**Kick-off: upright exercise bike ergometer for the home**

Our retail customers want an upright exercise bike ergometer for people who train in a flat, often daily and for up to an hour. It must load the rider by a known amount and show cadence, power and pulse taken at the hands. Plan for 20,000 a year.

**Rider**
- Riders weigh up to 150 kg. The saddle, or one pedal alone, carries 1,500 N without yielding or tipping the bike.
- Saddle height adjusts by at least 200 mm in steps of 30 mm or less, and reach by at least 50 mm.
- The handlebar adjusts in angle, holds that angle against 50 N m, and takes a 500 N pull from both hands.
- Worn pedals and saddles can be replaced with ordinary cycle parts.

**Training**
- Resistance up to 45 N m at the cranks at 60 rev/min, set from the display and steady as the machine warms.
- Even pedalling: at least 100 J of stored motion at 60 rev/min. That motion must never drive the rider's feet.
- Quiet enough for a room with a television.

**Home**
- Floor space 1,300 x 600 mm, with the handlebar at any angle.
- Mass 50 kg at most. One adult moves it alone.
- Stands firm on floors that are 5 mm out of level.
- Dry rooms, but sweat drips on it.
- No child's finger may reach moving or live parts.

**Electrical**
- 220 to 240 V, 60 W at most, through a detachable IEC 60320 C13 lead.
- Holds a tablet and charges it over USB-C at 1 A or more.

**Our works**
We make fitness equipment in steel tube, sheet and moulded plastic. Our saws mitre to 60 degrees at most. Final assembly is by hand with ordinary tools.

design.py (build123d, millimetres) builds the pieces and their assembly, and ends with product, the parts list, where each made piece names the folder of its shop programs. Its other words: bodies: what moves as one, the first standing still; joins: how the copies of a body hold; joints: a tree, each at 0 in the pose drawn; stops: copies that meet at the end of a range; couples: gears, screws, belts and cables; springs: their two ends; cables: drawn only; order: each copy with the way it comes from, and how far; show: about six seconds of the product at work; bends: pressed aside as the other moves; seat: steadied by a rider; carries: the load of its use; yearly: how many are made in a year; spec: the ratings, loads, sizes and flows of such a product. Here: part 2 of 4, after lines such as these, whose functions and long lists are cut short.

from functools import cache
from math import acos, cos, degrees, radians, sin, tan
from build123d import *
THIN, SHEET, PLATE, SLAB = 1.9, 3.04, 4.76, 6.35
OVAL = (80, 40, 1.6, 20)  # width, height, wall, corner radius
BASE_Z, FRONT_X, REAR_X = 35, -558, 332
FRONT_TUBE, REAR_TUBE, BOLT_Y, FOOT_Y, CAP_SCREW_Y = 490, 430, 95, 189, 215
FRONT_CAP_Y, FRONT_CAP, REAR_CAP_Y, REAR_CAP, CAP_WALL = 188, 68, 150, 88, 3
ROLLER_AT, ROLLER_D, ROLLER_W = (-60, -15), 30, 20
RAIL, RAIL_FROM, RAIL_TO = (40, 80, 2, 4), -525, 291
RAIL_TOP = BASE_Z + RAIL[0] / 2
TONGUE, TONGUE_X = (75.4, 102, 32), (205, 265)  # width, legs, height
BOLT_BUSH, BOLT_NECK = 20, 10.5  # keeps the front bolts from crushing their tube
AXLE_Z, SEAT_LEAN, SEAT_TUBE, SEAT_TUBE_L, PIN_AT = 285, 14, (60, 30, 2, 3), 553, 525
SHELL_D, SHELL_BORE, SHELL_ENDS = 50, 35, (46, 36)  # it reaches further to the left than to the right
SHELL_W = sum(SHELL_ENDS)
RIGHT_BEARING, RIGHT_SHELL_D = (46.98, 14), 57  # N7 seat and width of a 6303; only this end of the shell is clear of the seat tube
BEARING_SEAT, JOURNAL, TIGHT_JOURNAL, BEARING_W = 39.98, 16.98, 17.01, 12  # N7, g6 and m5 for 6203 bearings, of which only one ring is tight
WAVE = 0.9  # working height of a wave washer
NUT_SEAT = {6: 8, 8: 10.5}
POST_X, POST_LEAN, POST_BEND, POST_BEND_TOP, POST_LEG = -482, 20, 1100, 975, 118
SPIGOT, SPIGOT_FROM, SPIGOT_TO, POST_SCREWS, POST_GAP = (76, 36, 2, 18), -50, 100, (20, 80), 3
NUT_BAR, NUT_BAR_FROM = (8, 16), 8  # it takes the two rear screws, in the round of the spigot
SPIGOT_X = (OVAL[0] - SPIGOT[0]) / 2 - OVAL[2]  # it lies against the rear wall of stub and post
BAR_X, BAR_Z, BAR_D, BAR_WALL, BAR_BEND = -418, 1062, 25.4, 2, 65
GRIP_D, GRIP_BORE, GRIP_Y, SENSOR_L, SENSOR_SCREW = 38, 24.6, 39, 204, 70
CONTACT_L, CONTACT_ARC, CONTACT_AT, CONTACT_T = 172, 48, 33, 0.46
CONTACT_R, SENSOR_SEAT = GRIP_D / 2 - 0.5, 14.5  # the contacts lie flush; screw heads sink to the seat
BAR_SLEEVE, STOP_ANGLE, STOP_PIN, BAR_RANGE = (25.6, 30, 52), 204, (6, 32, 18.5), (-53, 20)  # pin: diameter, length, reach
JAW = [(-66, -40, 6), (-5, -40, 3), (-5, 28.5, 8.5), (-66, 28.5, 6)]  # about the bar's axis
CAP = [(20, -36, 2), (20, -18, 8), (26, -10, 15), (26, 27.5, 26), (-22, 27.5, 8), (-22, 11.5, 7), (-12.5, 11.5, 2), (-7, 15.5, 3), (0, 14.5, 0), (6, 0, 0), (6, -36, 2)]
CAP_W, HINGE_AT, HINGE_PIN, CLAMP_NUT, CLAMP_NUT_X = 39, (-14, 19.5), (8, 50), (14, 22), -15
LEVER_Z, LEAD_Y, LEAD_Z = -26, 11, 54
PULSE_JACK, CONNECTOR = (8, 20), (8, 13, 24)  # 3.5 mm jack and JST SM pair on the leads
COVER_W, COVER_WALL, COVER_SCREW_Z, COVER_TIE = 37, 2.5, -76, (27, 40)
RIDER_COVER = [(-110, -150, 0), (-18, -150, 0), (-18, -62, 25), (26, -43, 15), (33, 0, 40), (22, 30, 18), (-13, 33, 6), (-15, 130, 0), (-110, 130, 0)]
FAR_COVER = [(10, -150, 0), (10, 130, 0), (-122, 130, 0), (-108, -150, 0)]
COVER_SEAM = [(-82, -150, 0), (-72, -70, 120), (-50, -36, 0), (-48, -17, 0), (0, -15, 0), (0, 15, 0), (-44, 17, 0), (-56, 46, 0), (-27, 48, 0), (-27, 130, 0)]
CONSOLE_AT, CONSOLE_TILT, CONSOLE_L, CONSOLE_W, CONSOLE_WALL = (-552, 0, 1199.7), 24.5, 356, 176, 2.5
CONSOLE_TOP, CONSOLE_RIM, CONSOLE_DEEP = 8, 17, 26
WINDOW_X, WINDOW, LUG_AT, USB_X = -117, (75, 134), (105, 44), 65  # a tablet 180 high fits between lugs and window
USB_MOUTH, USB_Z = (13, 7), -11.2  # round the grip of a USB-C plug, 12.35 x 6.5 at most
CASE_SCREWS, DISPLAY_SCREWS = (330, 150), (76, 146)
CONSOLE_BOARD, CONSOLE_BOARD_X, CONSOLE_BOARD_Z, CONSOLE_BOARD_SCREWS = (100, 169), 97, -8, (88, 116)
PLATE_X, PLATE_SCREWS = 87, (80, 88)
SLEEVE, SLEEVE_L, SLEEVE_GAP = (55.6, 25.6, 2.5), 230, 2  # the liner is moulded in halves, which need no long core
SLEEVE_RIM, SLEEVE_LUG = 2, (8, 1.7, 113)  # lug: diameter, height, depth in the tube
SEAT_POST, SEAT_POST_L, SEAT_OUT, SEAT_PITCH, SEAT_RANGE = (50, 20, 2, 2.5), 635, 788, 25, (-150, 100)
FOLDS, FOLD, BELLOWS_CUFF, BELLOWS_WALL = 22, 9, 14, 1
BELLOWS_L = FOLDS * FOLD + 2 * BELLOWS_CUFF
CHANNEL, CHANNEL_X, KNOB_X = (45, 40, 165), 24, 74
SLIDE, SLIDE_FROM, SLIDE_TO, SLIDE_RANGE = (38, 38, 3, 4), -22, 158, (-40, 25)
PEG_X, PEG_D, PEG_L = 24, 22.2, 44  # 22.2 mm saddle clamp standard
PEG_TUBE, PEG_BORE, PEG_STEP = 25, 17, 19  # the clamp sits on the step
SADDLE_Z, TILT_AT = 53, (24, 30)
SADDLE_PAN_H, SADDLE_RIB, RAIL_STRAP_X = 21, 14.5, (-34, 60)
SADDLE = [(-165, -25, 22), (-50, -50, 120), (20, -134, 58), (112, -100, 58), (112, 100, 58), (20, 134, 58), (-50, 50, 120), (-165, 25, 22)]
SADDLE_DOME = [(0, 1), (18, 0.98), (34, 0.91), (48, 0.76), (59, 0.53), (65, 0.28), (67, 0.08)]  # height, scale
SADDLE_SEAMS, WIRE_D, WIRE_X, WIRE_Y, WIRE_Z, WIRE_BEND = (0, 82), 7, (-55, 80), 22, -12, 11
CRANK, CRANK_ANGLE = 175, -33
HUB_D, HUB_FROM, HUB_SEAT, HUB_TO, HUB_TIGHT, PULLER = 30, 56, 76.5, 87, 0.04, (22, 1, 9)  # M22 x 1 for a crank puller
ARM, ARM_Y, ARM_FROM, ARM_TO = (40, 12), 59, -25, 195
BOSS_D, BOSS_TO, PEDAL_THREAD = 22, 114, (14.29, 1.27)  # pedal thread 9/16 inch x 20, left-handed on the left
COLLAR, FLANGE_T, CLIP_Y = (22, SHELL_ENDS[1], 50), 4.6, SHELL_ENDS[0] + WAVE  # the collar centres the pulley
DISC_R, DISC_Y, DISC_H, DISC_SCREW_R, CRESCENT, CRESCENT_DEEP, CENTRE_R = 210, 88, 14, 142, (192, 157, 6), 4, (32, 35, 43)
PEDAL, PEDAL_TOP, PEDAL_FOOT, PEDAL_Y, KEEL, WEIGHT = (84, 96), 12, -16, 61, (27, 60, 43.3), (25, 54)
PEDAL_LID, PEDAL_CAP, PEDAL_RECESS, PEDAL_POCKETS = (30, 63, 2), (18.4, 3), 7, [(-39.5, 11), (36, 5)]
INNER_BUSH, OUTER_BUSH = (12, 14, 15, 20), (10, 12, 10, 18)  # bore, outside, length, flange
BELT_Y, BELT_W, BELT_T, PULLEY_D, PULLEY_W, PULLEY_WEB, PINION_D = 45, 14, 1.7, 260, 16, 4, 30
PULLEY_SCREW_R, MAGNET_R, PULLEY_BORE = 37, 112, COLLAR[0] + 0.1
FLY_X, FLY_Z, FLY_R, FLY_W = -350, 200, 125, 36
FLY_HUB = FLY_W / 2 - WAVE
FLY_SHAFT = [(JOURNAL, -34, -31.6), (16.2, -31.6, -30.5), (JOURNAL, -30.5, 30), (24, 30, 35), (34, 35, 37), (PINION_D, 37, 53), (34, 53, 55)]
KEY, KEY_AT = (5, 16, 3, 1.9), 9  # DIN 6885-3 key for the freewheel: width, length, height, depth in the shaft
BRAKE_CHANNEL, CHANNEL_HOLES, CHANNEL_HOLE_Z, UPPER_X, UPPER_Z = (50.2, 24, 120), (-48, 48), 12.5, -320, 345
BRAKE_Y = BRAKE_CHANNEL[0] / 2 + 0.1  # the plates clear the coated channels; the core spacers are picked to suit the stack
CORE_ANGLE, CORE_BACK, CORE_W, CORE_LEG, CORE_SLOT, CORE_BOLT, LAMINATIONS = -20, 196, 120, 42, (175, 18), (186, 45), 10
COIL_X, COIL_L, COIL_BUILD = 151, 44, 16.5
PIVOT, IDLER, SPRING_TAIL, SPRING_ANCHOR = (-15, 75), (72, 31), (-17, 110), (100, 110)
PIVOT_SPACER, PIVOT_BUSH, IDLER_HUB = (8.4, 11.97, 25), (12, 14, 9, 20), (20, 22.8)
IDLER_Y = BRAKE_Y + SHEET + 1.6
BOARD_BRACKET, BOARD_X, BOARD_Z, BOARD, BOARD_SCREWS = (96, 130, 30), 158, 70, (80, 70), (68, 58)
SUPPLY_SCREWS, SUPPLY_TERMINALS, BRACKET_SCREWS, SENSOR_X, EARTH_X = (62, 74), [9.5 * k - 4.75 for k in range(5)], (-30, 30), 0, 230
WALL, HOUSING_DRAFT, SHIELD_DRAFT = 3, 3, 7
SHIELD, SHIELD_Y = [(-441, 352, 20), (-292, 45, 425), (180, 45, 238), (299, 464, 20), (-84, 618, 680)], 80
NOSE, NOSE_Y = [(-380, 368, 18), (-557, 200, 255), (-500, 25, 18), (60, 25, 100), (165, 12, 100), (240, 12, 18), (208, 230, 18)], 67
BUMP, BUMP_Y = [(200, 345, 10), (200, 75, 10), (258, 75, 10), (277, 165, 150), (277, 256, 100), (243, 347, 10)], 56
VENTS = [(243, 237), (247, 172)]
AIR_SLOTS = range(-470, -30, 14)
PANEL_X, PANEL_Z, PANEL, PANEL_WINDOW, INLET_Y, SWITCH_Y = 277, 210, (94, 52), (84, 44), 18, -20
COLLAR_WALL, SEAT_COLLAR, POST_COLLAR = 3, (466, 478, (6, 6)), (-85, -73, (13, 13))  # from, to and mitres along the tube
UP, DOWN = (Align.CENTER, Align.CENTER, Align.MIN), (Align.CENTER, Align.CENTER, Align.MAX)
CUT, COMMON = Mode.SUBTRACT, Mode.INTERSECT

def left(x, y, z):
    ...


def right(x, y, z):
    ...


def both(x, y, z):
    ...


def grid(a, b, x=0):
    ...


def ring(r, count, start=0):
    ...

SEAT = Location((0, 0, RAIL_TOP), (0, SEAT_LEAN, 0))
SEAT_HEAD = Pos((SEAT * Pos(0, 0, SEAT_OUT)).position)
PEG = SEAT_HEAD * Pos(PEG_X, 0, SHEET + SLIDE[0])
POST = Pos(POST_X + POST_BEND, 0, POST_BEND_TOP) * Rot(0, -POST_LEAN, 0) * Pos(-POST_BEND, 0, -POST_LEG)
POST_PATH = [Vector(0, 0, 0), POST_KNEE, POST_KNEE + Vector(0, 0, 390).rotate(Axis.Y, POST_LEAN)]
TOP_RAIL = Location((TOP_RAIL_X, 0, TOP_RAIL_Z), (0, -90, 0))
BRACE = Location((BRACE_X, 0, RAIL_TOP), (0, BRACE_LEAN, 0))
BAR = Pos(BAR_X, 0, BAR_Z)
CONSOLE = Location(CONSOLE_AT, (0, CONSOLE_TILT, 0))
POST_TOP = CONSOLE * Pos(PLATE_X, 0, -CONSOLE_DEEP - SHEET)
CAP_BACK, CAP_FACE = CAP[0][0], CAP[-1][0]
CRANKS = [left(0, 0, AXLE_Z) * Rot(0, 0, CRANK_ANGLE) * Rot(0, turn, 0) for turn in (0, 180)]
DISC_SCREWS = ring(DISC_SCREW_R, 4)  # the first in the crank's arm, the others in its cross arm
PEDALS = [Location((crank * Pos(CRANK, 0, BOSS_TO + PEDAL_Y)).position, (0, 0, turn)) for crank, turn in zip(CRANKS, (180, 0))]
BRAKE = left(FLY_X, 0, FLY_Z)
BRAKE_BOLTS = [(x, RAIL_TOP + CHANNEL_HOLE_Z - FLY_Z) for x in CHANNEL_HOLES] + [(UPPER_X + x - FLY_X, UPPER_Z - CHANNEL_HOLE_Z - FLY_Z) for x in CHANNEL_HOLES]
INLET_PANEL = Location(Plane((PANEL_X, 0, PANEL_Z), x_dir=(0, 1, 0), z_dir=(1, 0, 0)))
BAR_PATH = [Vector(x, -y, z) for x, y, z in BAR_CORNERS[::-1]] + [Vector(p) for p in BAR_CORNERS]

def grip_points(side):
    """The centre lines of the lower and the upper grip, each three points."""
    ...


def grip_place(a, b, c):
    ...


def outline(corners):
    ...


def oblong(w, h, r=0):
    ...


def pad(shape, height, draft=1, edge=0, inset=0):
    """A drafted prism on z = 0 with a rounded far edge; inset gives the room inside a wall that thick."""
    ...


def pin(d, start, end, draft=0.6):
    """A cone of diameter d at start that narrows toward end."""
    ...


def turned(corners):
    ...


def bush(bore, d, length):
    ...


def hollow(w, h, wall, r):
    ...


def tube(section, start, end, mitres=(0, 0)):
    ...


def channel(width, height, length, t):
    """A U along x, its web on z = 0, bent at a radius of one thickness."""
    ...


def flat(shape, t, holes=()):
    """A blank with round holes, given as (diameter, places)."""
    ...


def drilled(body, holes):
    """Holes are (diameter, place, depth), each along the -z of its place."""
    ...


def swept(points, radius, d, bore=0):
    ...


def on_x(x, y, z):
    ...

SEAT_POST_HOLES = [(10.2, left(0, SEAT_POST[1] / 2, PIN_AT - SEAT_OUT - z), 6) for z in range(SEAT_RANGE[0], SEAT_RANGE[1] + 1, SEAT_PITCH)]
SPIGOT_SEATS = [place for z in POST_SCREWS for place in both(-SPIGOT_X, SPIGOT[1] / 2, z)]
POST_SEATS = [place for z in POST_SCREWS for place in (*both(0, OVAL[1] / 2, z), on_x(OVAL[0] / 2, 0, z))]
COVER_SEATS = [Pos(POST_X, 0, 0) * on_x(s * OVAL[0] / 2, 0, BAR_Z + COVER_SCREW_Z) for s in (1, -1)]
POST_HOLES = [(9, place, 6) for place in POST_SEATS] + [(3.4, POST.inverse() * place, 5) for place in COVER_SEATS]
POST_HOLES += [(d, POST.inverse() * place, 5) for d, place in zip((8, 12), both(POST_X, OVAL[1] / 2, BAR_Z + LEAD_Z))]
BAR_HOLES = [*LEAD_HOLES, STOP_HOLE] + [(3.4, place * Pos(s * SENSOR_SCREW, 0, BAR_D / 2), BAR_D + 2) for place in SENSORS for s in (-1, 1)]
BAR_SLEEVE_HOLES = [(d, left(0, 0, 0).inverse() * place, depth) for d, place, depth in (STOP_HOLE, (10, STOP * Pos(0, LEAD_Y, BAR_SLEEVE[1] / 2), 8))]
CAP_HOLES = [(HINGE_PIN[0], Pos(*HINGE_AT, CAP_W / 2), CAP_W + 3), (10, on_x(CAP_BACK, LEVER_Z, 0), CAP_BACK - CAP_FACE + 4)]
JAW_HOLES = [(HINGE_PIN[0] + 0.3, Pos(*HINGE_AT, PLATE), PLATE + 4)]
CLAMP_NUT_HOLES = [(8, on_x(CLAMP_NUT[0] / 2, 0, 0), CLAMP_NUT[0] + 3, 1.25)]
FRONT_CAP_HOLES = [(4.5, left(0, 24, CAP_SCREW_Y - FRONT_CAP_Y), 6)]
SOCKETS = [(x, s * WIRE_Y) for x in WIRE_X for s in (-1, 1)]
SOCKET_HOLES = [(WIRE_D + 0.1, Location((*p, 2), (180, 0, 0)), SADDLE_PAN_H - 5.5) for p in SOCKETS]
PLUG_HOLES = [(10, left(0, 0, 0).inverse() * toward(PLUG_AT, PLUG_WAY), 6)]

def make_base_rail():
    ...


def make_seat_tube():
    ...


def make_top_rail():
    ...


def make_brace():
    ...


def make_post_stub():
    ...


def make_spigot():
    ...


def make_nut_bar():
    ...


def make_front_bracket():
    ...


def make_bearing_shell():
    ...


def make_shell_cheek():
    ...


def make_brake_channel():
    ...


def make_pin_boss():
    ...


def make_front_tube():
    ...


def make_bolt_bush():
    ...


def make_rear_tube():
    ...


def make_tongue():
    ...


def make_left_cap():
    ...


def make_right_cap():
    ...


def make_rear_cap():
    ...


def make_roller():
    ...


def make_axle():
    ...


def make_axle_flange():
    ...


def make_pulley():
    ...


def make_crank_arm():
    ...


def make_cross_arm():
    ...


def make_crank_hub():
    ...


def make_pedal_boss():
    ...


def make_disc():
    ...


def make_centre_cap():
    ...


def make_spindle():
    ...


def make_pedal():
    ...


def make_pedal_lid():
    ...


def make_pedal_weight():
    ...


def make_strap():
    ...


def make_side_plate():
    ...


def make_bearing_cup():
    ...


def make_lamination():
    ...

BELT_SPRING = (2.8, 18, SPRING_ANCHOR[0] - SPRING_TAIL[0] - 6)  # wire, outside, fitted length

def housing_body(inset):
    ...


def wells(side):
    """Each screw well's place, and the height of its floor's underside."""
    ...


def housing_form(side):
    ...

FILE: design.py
@cache
def housing_moulding(side):
    with BuildPart() as room:
        add(housing_body(WALL))
        for place, floor in wells(side):
            with Locations(place):
                add(pin(14.4, floor, SHIELD_Y, -0.6), mode=CUT)
                if floor == 11:
                    add(pin(8.6, floor, 0), mode=CUT)
    with BuildPart() as half:
        add(housing_form(side))
        add(room.part, mode=CUT)
        for place, floor in wells(side):
            with Locations((*place, floor + WALL)):
                Cylinder(1.7 if floor == 11 else 2.25, 14 if floor == 11 else WALL, align=DOWN, mode=CUT)
        with Locations((0, AXLE_Z)):
            add(pin(2 * DISC_R + 6, SHIELD_Y - WALL - 1, SHIELD_Y + 3, 2), mode=CUT)
        with Locations((TONGUE_X[0], BASE_Z)):
            add(pin(19, NOSE_Y - 8, NOSE_Y + 1, 2), mode=CUT)
        with Locations(*[Location((*p, BUMP_Y - WALL - 1), (0, 0, 65)) for p in VENTS]), GridLocations(0, 5.6, 1, 2):  # too narrow for a child's finger
            add(pad(oblong(52, 3.4, 4), WALL + 2, 3), mode=CUT)
        with Locations((-100, RAIL_TOP - 28)):  # openings for the base rail, the inlet panel and the two tubes
            add(pad(oblong(900, 58.6), RAIL[1] / 2), mode=CUT)
        with Locations(*[(x, 26, RAIL[1] / 2 - 1) for x in AIR_SLOTS]):  # as narrow as the vents
            add(pad(oblong(3.4, 16), NOSE_Y - 12 - RAIL[1] / 2), mode=CUT)
        with Locations((PANEL_X, PANEL_Z)):
            add(pad(oblong(30, PANEL_WINDOW[1] + 1.2), PANEL_WINDOW[0] / 2, 0.6), mode=CUT)
        with Locations(left(0, 0, 0).inverse() * SEAT * left(0, 0, PIN_AT - 50)):
            add(pad(oblong(SEAT_TUBE[0] + 2 * COLLAR_WALL + 1, 60), SEAT_TUBE[1] / 2 + COLLAR_WALL + 0.2), mode=CUT)
        with Locations(left(0, 0, 0).inverse() * POST * Pos(0, 0, -110)):
            add(flat(oblong(OVAL[0] + 2 * COLLAR_WALL + 0.4, OVAL[1] + 2 * COLLAR_WALL + 0.4, 40), 70), mode=CUT)
    return half.part


def make_left_housing():
    return housing_moulding("left")


def make_right_housing():
    return drilled(housing_moulding("right").mirror(Plane.XY), PLUG_HOLES)


def make_inlet_panel():
    with BuildPart() as panel:
        with BuildSketch():
            RectangleRounded(*PANEL, 4)
        extrude(amount=2)
        with BuildSketch(Plane.XY.offset(2)):
            add(hollow(*PANEL, 3, 4))
        extrude(amount=1)
        w, h = PANEL_WINDOW
        with Locations(Rot(180, 0, 0)):  # channels that take the housing's wall
            with GridLocations(0, h - 2.2, 1, 2):
                add(pad(oblong(w - 0.6, 2.2), 6.2))
            with Locations((0, 0, 4.2)), GridLocations(0, h + 1, 1, 2):
                Box(w - 1, 4, 2, align=UP)
        with Locations((INLET_Y, 0)):
            Box(27.5, 32, 6, mode=CUT)  # IEC 60320 C14 inlet
        with Locations((SWITCH_Y, 0)):
            Box(22, 28.7, 6, mode=CUT)
    return panel.part


def collar_section(section):
    w, h, _, r = section
    return w + 2 * COLLAR_WALL, h + 2 * COLLAR_WALL, COLLAR_WALL + 0.5, r + COLLAR_WALL


def make_seat_collar():
    return tube(collar_section(SEAT_TUBE), *SEAT_COLLAR)


def make_post_collar():
    return tube(collar_section(OVAL), *POST_COLLAR)


# Seat
def sleeve_form():
    """One half of the liner, from its parting face: y runs up the tube, z outward."""
    deep = (SLEEVE[1] - SLEEVE_GAP) / 2
    with BuildPart() as form:
        with Locations((0, SLEEVE_RIM - SLEEVE_L / 2 - 0.2)):
            add(pad(oblong(SLEEVE[0], SLEEVE_L), deep, 0.6, 1.5))
        with Locations((0, SLEEVE_RIM / 2)):
            add(pad(oblong(SEAT_TUBE[0], SLEEVE_RIM), (SEAT_TUBE[1] - SLEEVE_GAP) / 2, 0.6))
        with Locations((0, -SLEEVE_LUG[2], deep)):  # the post keeps this lug in its hole
            add(pin(SLEEVE_LUG[0], 0, SLEEVE_LUG[1], 3))
    return form.part


def make_sleeve():
    w, h, wall = SLEEVE
    with BuildPart() as half:
        add(sleeve_form())
        add(pad(oblong(w - 2 * wall, 3 * SLEEVE_L), (h - SLEEVE_GAP) / 2 - wall, 0.6, 1), mode=CUT)
        with Locations((0, PIN_AT - SEAT_TUBE_L)):
            add(pin(17, 0, h), mode=CUT)
    return half.part


def make_seat_post():
    return drilled(tube(SEAT_POST, -SEAT_POST_L, 0, (SEAT_LEAN, SEAT_LEAN)), SEAT_POST_HOLES)


def bellows_form(inset=0, past=0):
    rows = [(-past, 1.3)] + [(BELLOWS_CUFF + k * FOLD / 2, 8 if k % 2 else 1.3) for k in range(2 * FOLDS + 1)]
    rows.append((BELLOWS_L + past, 1.3))
    with BuildPart() as form:
        for z, out in rows:
            out -= inset * (1.8 if out > 2 else 1)
            with BuildSketch(Plane.XY.offset(z)):
                RectangleRounded(SEAT_POST[0] + 2 * out, SEAT_POST[1] + 2 * out, SEAT_POST[3] + out)
        loft(ruled=True)
    return form.part


def make_bellows():
    with BuildPart() as bellows:
        add(bellows_form())
        add(bellows_form(BELLOWS_WALL, 1), mode=CUT)
    return bellows.part


def make_seat_channel():
    return drilled(channel(*CHANNEL, SHEET), [(10.5, Pos(KNOB_X - CHANNEL_X, 0, SHEET), 5)])


def make_slide():
    with BuildPart() as slide:
        add(tube(SLIDE, SLIDE_FROM, SLIDE_TO))
        with BuildSketch(Plane.YZ), Locations((0, KNOB_X - sum(SLIDE_RANGE) / 2)):
            SlotOverall(SLIDE_RANGE[1] - SLIDE_RANGE[0] + 10, 10.4, rotation=90)
        extrude(amount=SLIDE[0], mode=CUT)
    return slide.part


def make_peg():
    r, bore = PEG_D / 2, PEG_BORE / 2
    return turned([(bore, 0), (PEG_TUBE / 2, 0), (PEG_TUBE / 2, PEG_STEP), (r, PEG_STEP), (r, PEG_L - 0.5), (r - 0.5, PEG_L), (bore, PEG_L)])


def make_stud_plate():
    with BuildSketch() as shape:
        RectangleRounded(50, 30, 4)
        RectangleRounded(BOLT_NECK, BOLT_NECK, 0.5, mode=CUT)
    return flat(shape.sketch, SLAB)


def fluted(d, height, flutes):
    with BuildPart() as grip:
        add(pin(d, 0, height, 1))
        fillet(grip.edges().filter_by(GeomType.CIRCLE).sort_by(Axis.Z)[-1], 2)
        with PolarLocations(d / 2 + 2.4, flutes):
            add(pin(7.6, 0, height, -1), mode=CUT)
    return grip.part


def make_slide_knob():
    with BuildPart() as knob:
        add(fluted(48, 16, 14))
        add(pin(40, 0, 13, 1), mode=CUT)
        add(pin(24.5, 16, 25, 1))
        add(pin(16.5, 13, -3, 1))
        add(pin(11.5, -3, 17.6), mode=CUT)
        with BuildSketch(Plane.XY.offset(17.6)):
            RegularPolygon(8, 6, major_radius=False)  # round an M10 nut
        extrude(amount=8.4, mode=CUT)
    return knob.part


def pan_form(inset=0):
    with BuildSketch() as plan:
        add(outline(SADDLE))
        offset(amount=-8)
    return pad(plan.sketch, SADDLE_PAN_H, 8, 6, inset)


def saddle_pan_moulding():
    under = SADDLE_PAN_H - 3.5
    with BuildPart() as pan:
        add(pan_form(3.5))
        with Locations(Location((0, 0, under), (180, 0, 0))):
            with Locations((0, -WIRE_Y), (0, WIRE_Y)):
                add(pad(oblong(340, 3), SADDLE_RIB), mode=CUT)
            with Locations(*[(x, 0) for x in (-110, WIRE_X[0], 0, 42, WIRE_X[1])]):
                add(pad(oblong(3, 280), SADDLE_RIB), mode=CUT)
        with Locations(*SOCKETS):
            add(pin(13.5, under, 2), mode=CUT)
        room = pan.part
        add(pan_form(), mode=Mode.REPLACE)
        add(room, mode=CUT)
        with Locations(*SOCKETS):
            add(pin(WIRE_D - 0.5, 0, under), mode=CUT)
        with Locations(*[(x, 0) for x in RAIL_STRAP_X]):
            add(pin(9.6, under, WIRE_Z - WIRE_D / 2))
            add(pin(3.6, WIRE_Z - WIRE_D / 2, under, 0.3), mode=CUT)
    return pan.part

def make_saddle_pan():
    return drilled(saddle_pan_moulding(), SOCKET_HOLES)


@cache
def saddle_form():
    with BuildPart() as dome:
        for z, size in SADDLE_DOME:
            with BuildSketch(Plane.XY.offset(z)), Locations((30 * (1 - size), 0)):
                add(outline([(x * size, y * size, r * size) for x, y, r in SADDLE]))
        loft()
    return dome.part

def make_saddle():
    with BuildPart() as seams:
        for plane in [Plane.XZ, *[Plane.YZ.offset(x) for x in SADDLE_SEAMS]]:
            crown = Wire([e for e in section(saddle_form(), plane, mode=Mode.PRIVATE).edges() if e.center().Z > 1])
            with BuildSketch(plane):
                with BuildLine():
                    Spline([plane.to_local_coords(crown @ (k / 40)) for k in range(1, 40)])
                trace(line_width=2)
            extrude(amount=0.8, both=True)
    with BuildPart() as saddle:
        add(saddle_form())
        add(seams.part, mode=CUT)
        add(pan_form(), mode=CUT)
    return saddle.part


SADDLE_WIRE = [(WIRE_X[0], 0, SADDLE_PAN_H - 3.5), (WIRE_X[0], 0, WIRE_Z), (WIRE_X[1], 0, WIRE_Z), (WIRE_X[1], 0, SADDLE_PAN_H - 3.5)]


def make_saddle_rail():
    return swept(SADDLE_WIRE, WIRE_BEND, WIRE_D)


def make_rail_strap():
    return flat(oblong(14, 2 * WIRE_Y + 12, 4), SHEET, [(4.5, [(0, 0)])])


# Front post and handlebar
def make_front_post():
    with BuildPart() as post:
        with BuildLine() as path:
            FilletPolyline(*POST_PATH, radius=POST_BEND)
        with BuildSketch():
            add(hollow(*OVAL))
        sweep(path=path.wire())
        split(bisect_by=Plane(POST.inverse() * POST_TOP), keep=Keep.BOTTOM)
    return drilled(post.part, POST_HOLES)


def make_console_plate():
    with BuildSketch() as shape:
        RectangleRounded(110, 108, 6)
        RectangleRounded(50, 22, 6, mode=CUT)
    return flat(shape.sketch, SHEET, [(4.5, grid(*PLATE_SCREWS))])


def clamp_half(corners):
    with BuildSketch() as half:
        add(outline(corners))
        Circle(BAR_SLEEVE[1] / 2, mode=CUT)
    return half.sketch


def make_clamp_jaw():
    return drilled(flat(clamp_half(JAW), PLATE), JAW_HOLES)


def make_clamp_cap():
    with BuildPart() as cap:
        with BuildSketch():
            add(clamp_half(CAP))
        extrude(amount=CAP_W / 2, both=True)
    return drilled(cap.part, CAP_HOLES)


def make_clamp_nut():
    with BuildPart() as nut:
        Box(*CLAMP_NUT, OVAL[1])
    return drilled(nut.part, CLAMP_NUT_HOLES)


def make_bar_sleeve():
    bore, d, length = BAR_SLEEVE  # knurled
    return drilled(turned([(bore / 2, -length / 2), (d / 2, -length / 2), (d / 2, length / 2), (bore / 2, length / 2)]), BAR_SLEEVE_HOLES)


def make_handlebar():
    return drilled(swept(BAR_PATH, BAR_BEND, BAR_D, BAR_D - 2 * BAR_WALL), BAR_HOLES)


def grip_line(which):
    points = grip_points(1)[which]
    return [(grip_place(*points).inverse() * Pos(p)).position for p in points]


def make_grip(which):
    return swept(grip_line(which), BAR_BEND, GRIP_D, GRIP_BORE)


def half_pipe(r, length):
    with BuildPart() as half:
        Cylinder(r, length, rotation=(0, 90, 0))
        add(pad(oblong(length, 50), 25), mode=COMMON)
    return half.part


def make_contact(t=CONTACT_T, play=0):
    arc = CONTACT_ARC + 3 * play
    with BuildPart() as strip:
        with BuildSketch(Plane.XZ.rotated((-arc / 2, 0, 0))), Locations((0, CONTACT_R)):
            Rectangle(CONTACT_L + play, t, align=(Align.CENTER, Align.MIN))
        revolve(axis=Axis.X, revolution_arc=arc)
    return strip.part


def sensor_form(upper):
    with BuildPart() as form:
        add(half_pipe(GRIP_D / 2, SENSOR_L))
        with Locations(*[Location((s * (SENSOR_L / 2 - 9), 0, 0), (0, 90, 0)) for s in (-1, 1)]):
            Torus(GRIP_D / 2 + 0.2, 0.8, mode=CUT)
        if upper:
            with Locations(Rot(-CONTACT_AT, 0, 0), Rot(CONTACT_AT, 0, 0)):
                add(make_contact(1, 0.4), mode=CUT)
        else:
            with GridLocations(2 * SENSOR_SCREW, 0, 2, 1):
                add(pin(6.5, GRIP_D / 2, SENSOR_SEAT), mode=CUT)
    return form.part


def make_sensor_shell(upper):
    with BuildPart() as shell:
        add(sensor_form(upper))
        add(half_pipe(GRIP_D / 2 - 2.5, SENSOR_L - 5), mode=CUT)
        with GridLocations(2 * SENSOR_SCREW, 0, 2, 1):
            add(pin(7 if upper else 10, 17.5, 11))  # the bosses bear on the bar
            if not upper:
                add(pin(6.5, GRIP_D / 2, SENSOR_SEAT), mode=CUT)
            add(pin(2.4, 11, 18, 0.3) if upper else pin(3.4, 11, SENSOR_SEAT), mode=CUT)
        Cylinder(BAR_D / 2, SENSOR_L + 2, rotation=(0, 90, 0), mode=CUT)
        if upper:
            with Locations(*[(0, s * 10, 0) for s in (-1, 1)]):
                add(pin(3.4, 0, 20), mode=CUT)  # for the contacts' leads
    return shell.part


def cover_body(rider, inset=0):
    """The covers' outer shape about the bar's axis; its flanks have draft along x."""
    lean = tan(radians(0.6)) * (-1 if rider else 1)
    with BuildPart() as body:
        with BuildSketch(Plane.XZ):
            add(outline(RIDER_COVER if rider else FAR_COVER))
            if inset:
                offset(amount=-inset)
        extrude(amount=50, both=True)
        with BuildSketch():
            Polygon(*[(x, s * (COVER_W - inset + (x + 50) * lean)) for x, s in ((-150, -1), (50, -1), (50, 1), (-150, 1))], align=None)
        extrude(amount=200, both=True, mode=COMMON)
        flanks = [f for f in body.faces() if abs(f.normal_at().Y) > 0.9]
        fillet([e for f in flanks for e in f.edges() if abs(e.center().Z + 10) < 135 and (e.center().X > -100 if rider else e.center().X < 0)], 12 - inset)
    return body.part


def cover_form(rider):
    with BuildPart() as form:
        add(cover_body(rider))
        split(bisect_by=Plane(Location((-80, 0, -114), (0, -20 if rider else 5, 0))))
        if rider:
            split(bisect_by=Plane(Location((-14, 0, 49), (0, 2, 0))), keep=Keep.BOTTOM)
        with Locations(BAR.inverse() * COVER_SEATS[not rider]):
            add(pin(9.6, COVER_WALL, 15, -1), mode=CUT)
        if not rider:
            with Locations(*[on_x(-32, s * COVER_TIE[0], COVER_TIE[1]) for s in (-1, 1)]):
                add(pin(6.2, 0, 90, -0.5), mode=CUT)
    return form.part


def make_cover(rider):
    ties = [on_x(-32 + COVER_WALL, s * COVER_TIE[0], COVER_TIE[1]) for s in (-1, 1)]
    with BuildPart() as room:
        add(cover_body(rider, COVER_WALL))
        with Locations(BAR.inverse() * COVER_SEATS[not rider]):
            add(pin(14, 0, 15, -1), mode=CUT)
        with Locations(*ties):
            add(pin(6.4, 0, -20, -0.5) if rider else pin(9.6, 0, 90, -0.5), mode=CUT)
    with BuildPart() as spare:
        with BuildSketch(Plane.XZ):
            edge = -200 if rider else 100
            add(outline([*COVER_SEAM, (edge, 130, 0), (edge, -150, 0)]))
        extrude(amount=50, both=True)
        if not rider:
            with Locations(*ties):
                add(pin(9.6, 0, 90, -0.5), mode=CUT)
    with BuildPart() as cover:
        add(cover_form(rider))
        add(room.part, mode=CUT)
        add(spare.part, mode=CUT)
        split(bisect_by=Plane(BAR.inverse() * POST_TOP).offset(-0.5), keep=Keep.BOTTOM)
        Cylinder(BAR_D / 2 + 1, 100, rotation=(90, 0, 0), mode=CUT)
        with Locations(BAR.inverse() * COVER_SEATS[not rider]):
            Cylinder(2.25, 8, mode=CUT)
        with Locations(*ties):
            Cylinder(1.15, 12, align=DOWN, mode=CUT) if rider else Cylinder(1.6, 8, mode=CUT)
        if rider:
            with Locations(on_x(10, 0, LEVER_Z)):
                add(pin(18, 0, 30, 1), mode=CUT)
    return cover.part


# Console, its face on z = 0 and x toward the rider
def console_top_form(inset=0):
    return Pos(0, 0, -CONSOLE_TOP) * pad(oblong(CONSOLE_L, CONSOLE_W, 8), CONSOLE_TOP, 3, 2, inset)


def usb_mouth():
    w, h = USB_MOUTH
    with BuildPart() as mouth, Locations((USB_X, -CONSOLE_W / 2, -CONSOLE_TOP)):
        add(pad(oblong(w, 8), h / 2 + USB_Z + CONSOLE_TOP, 2))
        with Locations(Rot(180, 0, 0)):
            add(pad(oblong(w, 8), h / 2 - USB_Z - CONSOLE_TOP, 2))
    return mouth.part


def make_console_top():
    under = -CONSOLE_WALL
    with BuildPart() as top:
        add(console_top_form())
        add(console_top_form(CONSOLE_WALL), mode=CUT)
        add(usb_mouth(), mode=CUT)
        with Locations(*[(LUG_AT[0], s * LUG_AT[1], 0) for s in (-1, 1)]):  # tablet rests
            add(pad(oblong(9, 15, 2.5), 16, 2, 1))
            with Locations((0, 0, under)):
                add(pad(oblong(5, 11, 1), 16, 2), mode=CUT)
        with Locations((WINDOW_X, 0, 0)):
            Box(WINDOW[0] + 0.4, WINDOW[1] + 0.4, 1, align=DOWN, mode=CUT)
            Box(WINDOW[0] - 8, WINDOW[1] - 8, 10, mode=CUT)
        for places, foot in ((grid(*CASE_SCREWS), -CONSOLE_RIM + CONSOLE_WALL), (grid(*DISPLAY_SCREWS, WINDOW_X), -9), (grid(*CONSOLE_BOARD_SCREWS, CONSOLE_BOARD_X), CONSOLE_BOARD_Z)):
            with Locations(*places):
                add(pin(6, under, foot))
                with Locations((0, 0, foot)):
                    Cylinder(1.15, -foot - 1, align=UP, mode=CUT)
    return top.part


def console_base_form(inset=0):
    with BuildPart() as form:
        with Locations(Location((0, 0, -CONSOLE_TOP), (180, 0, 0))):
            add(pad(oblong(CONSOLE_L, CONSOLE_W, 8), CONSOLE_RIM - CONSOLE_TOP, 3, 3, inset))
            add(pad(oblong(CONSOLE_L - 36, CONSOLE_W - 22, 24), CONSOLE_DEEP - CONSOLE_TOP, 20, 6, inset))
    return form.part


def make_console_base():
    with BuildPart() as base:
        add(console_base_form())
        add(console_base_form(CONSOLE_WALL), mode=CUT)
        with Locations(*grid(*PLATE_SCREWS, PLATE_X)):
            add(pin(8.4, CONSOLE_WALL - CONSOLE_DEEP, 12 - CONSOLE_DEEP))
            Hole(1.7)
        with Locations(*grid(*CASE_SCREWS)):
            Hole(1.6)
        with Locations((PLATE_X, 0, -CONSOLE_DEEP)):
            Box(40, 18, 8, mode=CUT)
        add(usb_mouth(), mode=CUT)
    return base.part


def make_window():
    return flat(oblong(*WINDOW, 1), 1)


def make_console_board():
    return flat(oblong(*CONSOLE_BOARD), 1.6, [(3.2, grid(*CONSOLE_BOARD_SCREWS))])


def make_controller():
    return flat(oblong(*BOARD), 1.6, [(3.2, grid(*BOARD_SCREWS))])


# Bought parts
def hexagon(flats, height, bore=0):
    with BuildPart() as body:
        with BuildSketch():
            RegularPolygon(flats / 2, 6, major_radius=False)
            if bore:
                Circle(bore / 2, mode=CUT)
        extrude(amount=height)
    return body.part


def make_screw(d, length, head, height, key=0):
    """A round head with a hexagon socket, or with a cross recess."""
    with BuildPart() as screw:
        add(turned([(0, -length), (d / 2 - 0.5, -length), (d / 2, 0.6 - length), (d / 2, 0), (head / 2, 0), (head / 2, height, 0.6 * height), (0, height)]))
        with BuildSketch(Plane.XY.offset(height)):
            if key:
                RegularPolygon(key / 2, 6, major_radius=False)
            else:
                Rectangle(d, d / 5)
                Rectangle(d / 5, d)
        extrude(amount=-0.6 * height, mode=CUT)
    return screw.part


def make_tapping(d, length):
    return make_screw(d, length, *{2.9: (5.5, 2.4), 4.2: (8, 3.5)}[d])


def make_bolt(length):
    with BuildPart() as bolt:
        add(hexagon(10, 4))
        Cylinder(3, length, align=DOWN)
    return bolt.part


def make_carriage_bolt(length):
    with BuildPart() as bolt:
        add(turned([(0, -length), (5, -length), (5, 0), (12, 0), (12, 1), (6, 5, 9), (0, 5)]))
        Box(10, 10, 6, align=DOWN)
    return bolt.part


def make_flange_nut(flats, height, flange, bore):
    with BuildPart() as nut:
        add(hexagon(flats, height, bore))
        add(turned([(bore / 2, 0), (flange / 2, 0), (flange / 2, 0.15 * height), (flats / 2 - 0.5, 0.35 * height), (bore / 2, 0.35 * height)]))
    return nut.part


def make_flange_bolt():
    with BuildPart() as bolt:
        add(make_flange_nut(10, 6.6, 14.2, 0))
        Cylinder(3, 12, align=DOWN)
    return bolt.part


def make_weld_nut(d, flats, height, collar):
    with BuildPart() as nut:
        add(hexagon(flats, height, d))
        with Locations((0, 0, -collar)):
            add(bush(d + 0.8, NUT_SEAT[d] - 0.1, collar))
    return nut.part


def make_flanged_bush(bore, d, length, flange):
    return turned([(bore / 2 + 0.02, 1), (flange / 2, 1), (flange / 2, 0), (d / 2, 0), (d / 2, 1.8 - length), (d / 2 - 0.4, 1 - length), (bore / 2 + 0.02, 1 - length)])


def make_freewheel_ring():
    with BuildPart() as race:
        add(bush(17, 24.4, BEARING_W))
        Box(9.7, KEY[0], BEARING_W, align=(Align.MIN, Align.CENTER, Align.MIN), mode=CUT)
    return race.part


def make_pulse_socket():
    d, length = PULSE_JACK
    return turned([(1.75, 0), (d / 2, 0), (d / 2, -length), (0, -length), (0, -14), (1.75, -14)])


def make_pulse_plug():
    with BuildPart() as jack:
        Cylinder(1.75, 14, align=DOWN)
        with Locations((6, 0)):
            add(pad(oblong(20, PULSE_JACK[0], 4), 7, 1, 2))
    return jack.part


def make_stud(d, length):
    return turned([(0, 0), (d / 2 + 0.75, 0), (d / 2 + 0.75, 1), (d / 2, 1), (d / 2, length), (0, length)])


def make_ring_terminal():
    with BuildPart() as terminal:
        add(bush(4.3, 8, 0.75))
        with Locations((5.5, 0, 0)):
            Box(4.4, 2.8, 0.75, align=UP)
        with Locations(on_x(7, 0, 1.65)):
            Cylinder(2.15, 10, align=UP)
    return terminal.part


def make_cable_tie(section):
    w, h, r = section[0] / 2, section[1] / 2, section[3]
    loop = outline([(-w, -h, r), (0, -h - 6.5, r), (w, -h, r), (w, h, r), (-w, h, r)])
    with BuildPart() as tie:
        with BuildSketch():
            add(loop)
            offset(amount=1.2)
            with Locations((0, h + 2.3)):
                Rectangle(6.4, 4.6)
            add(loop, mode=CUT)
        extrude(amount=1.8, both=True)
    return tie.part


def make_cap_nut():
    with BuildPart() as nut:
        add(hexagon(16, 8))
        add(turned([(0, 8), (7.6, 8), (7.6, 20, 7.5), (0, 20)]))
        Cylinder(5, 12, align=UP, mode=CUT)
    return nut.part


def make_curved_washer():
    with BuildPart() as washer:
        with Locations((0, 0, -3)):
            add(bush(8.4, 19, 4.6))
        with Locations((0, 0, -OVAL[3])):
            Cylinder(OVAL[3], 30, rotation=(0, 90, 0), mode=CUT)
    return washer.part


def make_clip(groove, d, t):
    with BuildPart() as clip:
        add(bush(groove, d, t))
        Box(0.4 * groove, d, 3 * t, align=(Align.CENTER, Align.MAX, Align.CENTER), mode=CUT)
    return clip.part


def make_tube_plug(w, wall, r):
    bore, corner = w - 2 * wall, max(r - wall, 2)
    with BuildPart() as plug:
        add(pad(oblong(w, w, r), 3, 5, 1))
        add(tube((bore - 2.4, bore - 2.4, 1.6, corner), -13, 0))
        with Locations(*[(0, 0, -z) for z in (3, 6, 9, 12)]):  # ribs, as folded by the tube
            add(flat(hollow(bore + 0.08, bore + 0.08, 2, corner + 0.1), 0.9))
    return plug.part


def make_dust_cap(bore, length):
    with BuildPart() as cap:
        add(pin(bore - 1.6, 0, -length))
        with Locations((0, 0, -0.8), (0, 0, -length)):  # ribs, as folded by the bore
            Cylinder(bore / 2 + 0.04, 0.8, align=UP)
    return cap.part


def make_pop_pin_body():
    return turned([(5.05, 0), (8, 0), (8, 22), (11, 22), (11, 28), (5.05, 28)])


def make_pop_pin_knob():
    with BuildPart() as knob:
        add(turned([(0, -8), (4, -8), (5, -7), (5, 28.2), (13, 28.2), (24, 37), (0, 37)]))
        with Locations((0, 0, 37)):
            add(fluted(56, 16, 12))
            add(turned([(0, 13), (27.5, 13), (27.5, 19, 3), (0, 20)]))
    return knob.part


def make_lever():
    with BuildPart() as lever:
        add(turned([(0, -40), (4, -40), (4, 0), (7, 0), (7, 10), (9.5, 10), (9.5, 35, 3), (0, 35)]))
        with Locations(Location((0, 0, 24), (0, 70, 0))):
            add(pin(11, 0, 62, 1.5))
            with Locations((0, 0, 66)):
                Sphere(7.5)
    return lever.part


def make_saddle_clamp_band():
    with BuildPart() as band:
        Cylinder(PEG_D / 2 + 3, 22)
        with Locations((TILT_AT[0] / 2 + 4, 0)):
            Box(TILT_AT[0] + 8, 12, 22)
        Hole(PEG_D / 2)
        chamfer(band.edges().filter_by(GeomType.CIRCLE).filter_by(lambda e: abs(e.radius - PEG_D / 2) < 0.01), 0.4)
        with Locations(left(TILT_AT[0], 0, 0)):
            Hole(4.05)
    return band.part


def make_saddle_clamp_jaws():
    half = [(4, 6.05), (8, 6.05), (8, 15), (16, 15), (16, 29, 2), (0, 29)]
    with BuildPart() as jaws:
        add(turned([(0, 0), (4, 0), *half]))
        with Locations((0, 0, 29)):
            add(hexagon(13, 6.5))
        with BuildSketch(Plane.YZ), Locations((SADDLE_Z + WIRE_Z - TILT_AT[1] + 5, WIRE_Y)):
            SlotCenterToCenter(10, WIRE_D)
        extrude(amount=20, both=True, mode=CUT)
        mirror(about=Plane.XY)
    return jaws.part


def make_coil():
    with BuildPart() as coil:
        with BuildSketch(Plane.YZ.offset(COIL_X)):
            RectangleRounded(CORE_LEG + 2 * COIL_BUILD, LAMINATIONS * SHEET + 2 * COIL_BUILD, COIL_BUILD)
            Rectangle(CORE_LEG + 0.6, LAMINATIONS * SHEET + 0.6, mode=CUT)
        extrude(amount=COIL_L / 2, both=True)
    return coil.part


def make_reed_sensor():
    with BuildPart() as sensor:
        add(flat(oblong(12, 16, 3), 2, [(4.4, [(0, 0)])]))
        with Locations((0, 20, 0)):
            Box(10, 28, 8, align=UP)
    return sensor.part


def make_supply():
    with BuildPart() as supply:
        Box(82, 99, 30, align=UP)
        with Locations((0, 41, 17)):
            Box(82, 17, 13, align=UP, mode=CUT)
        with Locations(*[(x, 41, 17) for x in SUPPLY_TERMINALS]):
            Cylinder(3, 2.5, align=UP)
        with Locations(*grid(*SUPPLY_SCREWS)):
            Cylinder(1.5, 2, align=UP, mode=CUT)
    return supply.part


def make_inlet():
    with BuildPart() as inlet:
        add(flat(oblong(31, 36, 2), 3))
        Box(27.1, 31.6, 24, align=DOWN)
        with BuildSketch(Plane.XY.offset(3)), Locations((0, 5)):
            Polygon((-12.3, -8.3), (12.3, -8.3), (12.3, 3.3), (7.3, 8.3), (-7.3, 8.3), (-12.3, 3.3), align=None)
        extrude(amount=-16.5, mode=CUT)
        with Locations((-7, 3, -32), (7, 3, -32), (0, 7, -32)):
            Box(2, 4, 33, align=UP)
        with BuildSketch(Plane.XY.offset(3)), Locations((0, -10.5)):
            add(hollow(24, 8, 0.6, 1))  # fuse drawer
        extrude(amount=-1.5, mode=CUT)
        with BuildSketch(Plane.XZ):
            Polygon((-14.4, -2.1), (14.4, -2.1), (13.2, -9), (-13.2, -9), align=None)
            Rectangle(26, 20, mode=CUT)
        extrude(amount=4, both=True)
    return inlet.part


def make_switch():
    with BuildPart() as switch:
        add(flat(oblong(25, 31, 1), 2.2))
        Box(21.7, 28.2, 17, align=DOWN)
        with BuildSketch(Plane.YZ):
            Polygon((-14.9, -2.1), (14.9, -2.1), (14, -11), (-14, -11), align=None)
        extrude(amount=5, both=True)
        Box(20.2, 26.2, 12, mode=CUT)
        with Locations(*[(x, y, -17) for x in (-5.5, 5.5) for y in (0, -10)]):
            Box(6.3, 0.8, 9, align=DOWN)
    return switch.part

def make_rocker():
    with BuildPart() as rocker:
        with BuildSketch(Plane.YZ):
            Polygon((-12.5, -2), (12.5, -2), (12.5, 2.5), (0, 2.5), (-12.2, 6), align=None)
        extrude(amount=10.05, both=True)
    return rocker.part


def make_display():
    with BuildPart() as display:
        add(flat(oblong(84, 154), 1.6, [(3.2, grid(*DISPLAY_SCREWS))]))
        Box(WINDOW[0], WINDOW[1], 7.8, align=UP)
    return display.part


def make_foot():
    return turned([(0, 0), (27, 0, 2), (27, 10, 3), (4, 10), (4, 34), (0, 34)])


def make_hole_plug(hole):
    r = hole / 2
    return turned([(0, 1.6), (r + 1.5, 0.9, 0.5), (r + 1.5, 0), (r - 0.1, 0), (r - 0.1, -3.6), (r + 0.4, -3.6), (r - 0.3, -9), (r - 1.15, -9), (r - 1.15, 0), (0, 0)])


def make_grommet(hole, bore, d, flange, panel):
    half = [(bore / 2, flange), (d / 2, flange, 0.5), (d / 2, 0), (hole / 2, 0)]
    return turned(half + [(r, -panel - z, *more) for r, z, *more in half[::-1]])

def on_brake(point, y):
    return right(FLY_X + point[0], y, FLY_Z + point[1])


FLY_BEARING, FREEWHEEL = both(FLY_X, FLY_HUB - BEARING_W, FLY_Z)
BEARING_SEATS = [CRANKS[0] * Pos(0, 0, SHELL_ENDS[0] - BEARING_W), FLY_BEARING] + both(FLY_X, FLY_W / 2, FLY_Z) + [on_brake(IDLER, IDLER_Y + z) for z in (4.5, 16.5)]
RIGHT_SEAT = CRANKS[1] * Pos(0, 0, SHELL_ENDS[1] - RIGHT_BEARING[1])
CUPS = both(FLY_X, 0, FLY_Z)
BRAKE_CHANNELS = [Pos(FLY_X, 0, RAIL_TOP), Pos(UPPER_X, 0, UPPER_Z) * Rot(180, 0, 0)]
TIES = [TOP_RAIL * Pos(0, 0, 290), TOP_RAIL * Pos(0, 0, 90), BRACE * Pos(0, 0, 130)]
STABILISER_SEATS = [place for x in TONGUE_X for place in both(x, RAIL[1] / 2, BASE_Z)]
SIDE_SEATS = [POST * place for k, place in enumerate(POST_SEATS) if k % 3 < 2]
FRONT_CAPS = [left(FRONT_X, FRONT_CAP_Y, BASE_Z), right(FRONT_X, FRONT_CAP_Y, BASE_Z) * Rot(0, 0, 180)]
ROLLERS = both(FRONT_X + ROLLER_AT[0], FRONT_CAP_Y + 4.25 + ROLLER_W / 2, BASE_Z + ROLLER_AT[1])
BRACKET = Pos(BOARD_X, 0, RAIL_TOP)
CONTROLLER = BRACKET * right(0, THIN + 8, BOARD_Z) * Rot(0, 0, 180)
EARTH = Pos(EARTH_X, 0, RAIL_TOP)
SUPPLY = BRACKET * left(0, 0, BOARD_Z)
MAIN_BOARD = CONSOLE * Location((CONSOLE_BOARD_X, 0, CONSOLE_BOARD_Z), (180, 0, 0))
INLET, SWITCH = INLET_PANEL * Pos(INLET_Y, 0, 2), INLET_PANEL * Pos(SWITCH_Y, 0, 2)
POP_PIN = SEAT * left(0, SEAT_POST[1] / 2, PIN_AT)
LEVER = BAR * on_x(CAP_BACK, 0, LEVER_Z)
CLAMP = BAR * left(0, 0, 0)
SLIDE_AT = SEAT_HEAD * Location((0, 0, SHEET + SLIDE[0] / 2), (0, 90, 0))
SADDLE_AT = PEG * Pos(0, 0, SADDLE_Z)
FLIP = Rot(180, 0, 0)
SPRING_Y = IDLER_Y + SHEET + BELT_SPRING[1] / 2 + 1
PIVOT_AT = on_brake(PIVOT, BRAKE_Y + SHEET)
IDLER_HUB_AT = PIVOT_AT * Pos(0, 0, (PIVOT_SPACER[2] - IDLER_HUB[1]) / 2)
NUT_BAR_X = SPIGOT_X + SPIGOT[0] / 2 - SPIGOT[3] + ((SPIGOT[3] - SPIGOT[2]) ** 2 - (NUT_BAR[1] / 2) ** 2) ** 0.5 - NUT_BAR[0] / 2
JACK = Pos(POST_X, OVAL[1] / 2 + 2, BAR_Z + LEAD_Z) * right(0, 0, 0)
CONNECTORS = [Pos(POST_X - 10, 0, BAR_Z + 20), POST * Pos(-15, 0, SPIGOT_TO + 5)]
EARTH_LEVELS = [EARTH * Location((0, 0, 1 + 4.85 * k), (0, 0, 90 - 180 * k)) for k in range(2)]  # the inlet's wire has a nut of its own

if __name__ == "__main__":
    crank_arm, cross_arm, crank_hub, disc, centre_cap = make_crank_arm(), make_cross_arm(), make_crank_hub(), make_disc(), make_centre_cap()
    pedal, strap, weight, side_plate, cup, lamination = make_pedal(), make_strap(), make_pedal_weight(), make_side_plate(), make_bearing_cup(), make_lamination()
    cheek, brake_channel, rear_cap, roller, contact = make_shell_cheek(), make_brake_channel(), make_rear_cap(), make_roller(), make_contact()
    shells, grips = [make_sensor_shell(upper) for upper in (False, True)], [make_grip(0), make_grip(1)]
    m8_screw, m8_lock, m8_washer, m10_washer = make_screw(8, 16, 14, 4.4, 5), bush(8.1, 14.8, 2), bush(8.4, 16, 1.6), bush(10.5, 20, 2)
    m6_locknut, m8_weld_nut, jaw, flange_bolt = hexagon(10, 7, 6), make_weld_nut(8, 14, 6.5, 0.9), make_clamp_jaw(), make_flange_bolt()
    short_screw, long_screw, small_screw = make_tapping(4.2, 13), make_tapping(4.2, 16), make_tapping(2.9, 9.5)
    assembly = Compound(children=[
        Location((0, 0, BASE_Z), (0, -90, 0)) * make_base_rail(),  # Base rail
        SEAT * make_seat_tube(),  # Seat tube
        TOP_RAIL * make_top_rail(),  # Top rail
        BRACE * make_brace(),  # Brace
        POST * make_post_stub(),  # Post stub
        POST * Pos(SPIGOT_X, 0, 0) * make_spigot(),  # Spigot
        *[POST * Pos(SPIGOT_X, 0, 0) * place * Pos(0, 0, -SPIGOT[2]) * FLIP * m8_weld_nut for place in SPIGOT_SEATS],  # Spigot nut
        POST * Pos(NUT_BAR_X, 0, 0) * make_nut_bar(),  # Nut bar
        Pos(FRONT_X + OVAL[3], 0, BASE_Z) * make_front_bracket(),  # Front bracket
        left(0, SHELL_ENDS[0] - SHELL_W / 2, AXLE_Z) * make_bearing_shell(),  # Bearing shell
        *[left(0, y, AXLE_Z) * Rot(0, 0, -SEAT_LEAN) * cheek for y in (SEAT_TUBE[1] / 2, -SEAT_TUBE[1] / 2 - PLATE)],  # Shell cheek
        *[place * brake_channel for place in BRAKE_CHANNELS],  # Brake channel
        *[place * FLIP * make_weld_nut(6, 11, 5, 0.75) for x, z in BRAKE_BOLTS for place in both(FLY_X + x, BRAKE_CHANNEL[0] / 2 - SHEET, FLY_Z + z)],  # Channel nut
        SEAT * left(0, SEAT_TUBE[1] / 2, PIN_AT) * make_pin_boss(),  # Pin boss
        left(FRONT_X, 0, BASE_Z) * make_front_tube(),  # Front tube
        *[Pos(FRONT_X, s * BOLT_Y, BASE_Z) * make_bolt_bush() for s in (-1, 1)],  # Bolt bush
        *[Pos(FRONT_X, s * BOLT_Y, BASE_Z - OVAL[1] / 2) * FLIP * make_carriage_bolt(57) for s in (-1, 1)],  # Carriage bolt
        *[Pos(FRONT_X, s * BOLT_Y, RAIL_TOP + SHEET) * m10_washer for s in (-1, 1)],  # Front washer
        *[Pos(FRONT_X, s * BOLT_Y, RAIL_TOP + SHEET + 2) * bush(10.2, 18.1, 2.2) for s in (-1, 1)],  # Front lock washer
        *[Pos(FRONT_X, s * BOLT_Y, RAIL_TOP + SHEET + 4.2) * make_cap_nut() for s in (-1, 1)],  # Cap nut
        FRONT_CAPS[0] * make_left_cap(),  # Left cap
        FRONT_CAPS[1] * make_right_cap(),  # Right cap
        *[cap * FRONT_CAP_HOLES[0][1] * Pos(0, 0, -0.5) * short_screw for cap in FRONT_CAPS],  # Cap screw
        *[place * roller for place in ROLLERS],  # Roller
        *[place * Pos(0, 0, ROLLER_W / 2 + 0.25) * bush(4.3, 12, 1) for place in ROLLERS],  # Roller washer
        *[place * Pos(0, 0, ROLLER_W / 2 + 1.25) * long_screw for place in ROLLERS],  # Roller screw
        left(REAR_X, 0, BASE_Z) * make_rear_tube(),  # Rear tube
        Location((REAR_X - OVAL[0] / 2, 0, BASE_Z), (0, -90, 0)) * make_tongue(),  # Tongue
        *[place * FLIP * m8_weld_nut for x in TONGUE_X for place in both(x, TONGUE[0] / 2 - SHEET, BASE_Z)],  # Tongue nut
        *[Pos(REAR_X, s * FOOT_Y, BASE_Z - OVAL[1] / 2 + OVAL[2]) * m8_weld_nut for s in (-1, 1)],  # Foot nut
        *[Pos(REAR_X, 0, BASE_Z) * Rot(0, 0, turn) * left(0, REAR_CAP_Y, 0) * rear_cap for turn in (0, 180)],  # Rear cap
        *[Pos(REAR_X, s * FOOT_Y, 0) * make_foot() for s in (-1, 1)],  # Levelling foot
        *[place * m8_washer for place in STABILISER_SEATS],  # Rear washer
        *[place * Pos(0, 0, 1.6) * m8_lock for place in STABILISER_SEATS],  # Rear lock washer
        *[place * Pos(0, 0, 3.6) * m8_screw for place in STABILISER_SEATS],  # Rear screw
        *[place * bush(17, 24.4, BEARING_W) for place in BEARING_SEATS],  # Inner ring
        *[place * bush(24.9, 40, BEARING_W) for place in BEARING_SEATS],  # Outer ring
        RIGHT_SEAT * bush(17, 26.6, RIGHT_BEARING[1]),  # Right inner ring
        RIGHT_SEAT * bush(27.1, 47, RIGHT_BEARING[1]),  # Right outer ring
        CRANKS[1] * make_axle(),  # Axle
        CRANKS[1] * Pos(0, 0, BELT_Y - PULLEY_WEB / 2 - FLANGE_T) * make_axle_flange(),  # Axle flange
        CRANKS[1] * Pos(0, 0, BELT_Y) * make_pulley(),  # Pulley
        *[CRANKS[1] * Pos(*p, BELT_Y + PULLEY_WEB / 2) * bush(6.4, 18, 1.6) for p in ring(PULLEY_SCREW_R, 4, 45)],  # Pulley washer
        *[CRANKS[1] * Pos(*p, BELT_Y + PULLEY_WEB / 2 + 1.6) * make_screw(6, 20, 10.5, 3.3, 4) for p in ring(PULLEY_SCREW_R, 4, 45)],  # Pulley screw
        *[CRANKS[1] * Location((*p, BELT_Y - PULLEY_WEB / 2 - FLANGE_T), (180, 0, 0)) * m6_locknut for p in ring(PULLEY_SCREW_R, 4, 45)],  # Pulley nut
        CRANKS[1] * Pos(MAGNET_R, 0, BELT_Y - PULLEY_W / 2) * flat(oblong(15, 15, 8), 5),  # Magnet
        *[place * bush(17.2, 24, WAVE) for place in (CRANKS[0] * Pos(0, 0, SHELL_ENDS[0]), *both(FLY_X, FLY_HUB, FLY_Z))],  # Wave washer
        *[place * make_clip(16.2, 22, 1) for place in (CRANKS[0] * Pos(0, 0, CLIP_Y), BRAKE * Pos(0, 0, -FLY_SHAFT[1][2]), on_brake(IDLER, IDLER_Y + 28.5))],  # Circlip
        *[crank * Pos(0, 0, ARM_Y + ARM[1] / 2) * crank_arm for crank in CRANKS],  # Crank arm
        *[crank * Pos(0, 0, ARM_Y + ARM[1]) * cross_arm for crank in CRANKS],  # Cross arm
        *[crank * Pos(0, 0, HUB_FROM) * crank_hub for crank in CRANKS],  # Crank hub
        CRANKS[0] * Pos(CRANK, 0, BOSS_TO) * make_pedal_boss(),  # Left boss
        CRANKS[1] * Pos(CRANK, 0, BOSS_TO) * make_pedal_boss(),  # Right boss
        *[crank * Pos(0, 0, DISC_Y - DISC_H) * disc for crank in CRANKS],  # Disc
        *[crank * Pos(*DISC_SCREWS[0], ARM_Y) * FLIP * make_tapping(4.2, 22) for crank in CRANKS],  # Arm screw
        *[crank * Pos(*p, ARM_Y + ARM[1]) * FLIP * short_screw for crank in CRANKS for p in DISC_SCREWS[1:]],  # Disc screw
        *[crank * Pos(0, 0, HUB_SEAT) * make_flange_nut(14, 9, 19, 10) for crank in CRANKS],  # Axle nut
        *[crank * Pos(0, 0, DISC_Y + 0.2) * centre_cap for crank in CRANKS],  # Centre cap
        CRANKS[0] * Pos(CRANK, 0, BOSS_TO) * make_spindle(),  # Left spindle
        CRANKS[1] * Pos(CRANK, 0, BOSS_TO) * make_spindle(),  # Right spindle
        *[place * pedal for place in PEDALS],  # Pedal
        *[place * left(0, 0, PEDAL_TOP - KEEL[2] + WEIGHT[0] / 2) * weight for place in PEDALS],  # Pedal weight
        *[place * Pos(0, 0, PEDAL_TOP - PEDAL_LID[2]) * make_pedal_lid() for place in PEDALS],  # Pedal lid
        *[place * left(0, PEDAL[1] / 2 - 0.1, 0) * make_flanged_bush(*INNER_BUSH) for place in PEDALS],  # Inner bush
        *[place * right(0, PEDAL[1] / 2 - PEDAL_RECESS, 0) * make_flanged_bush(*OUTER_BUSH) for place in PEDALS],  # Outer bush
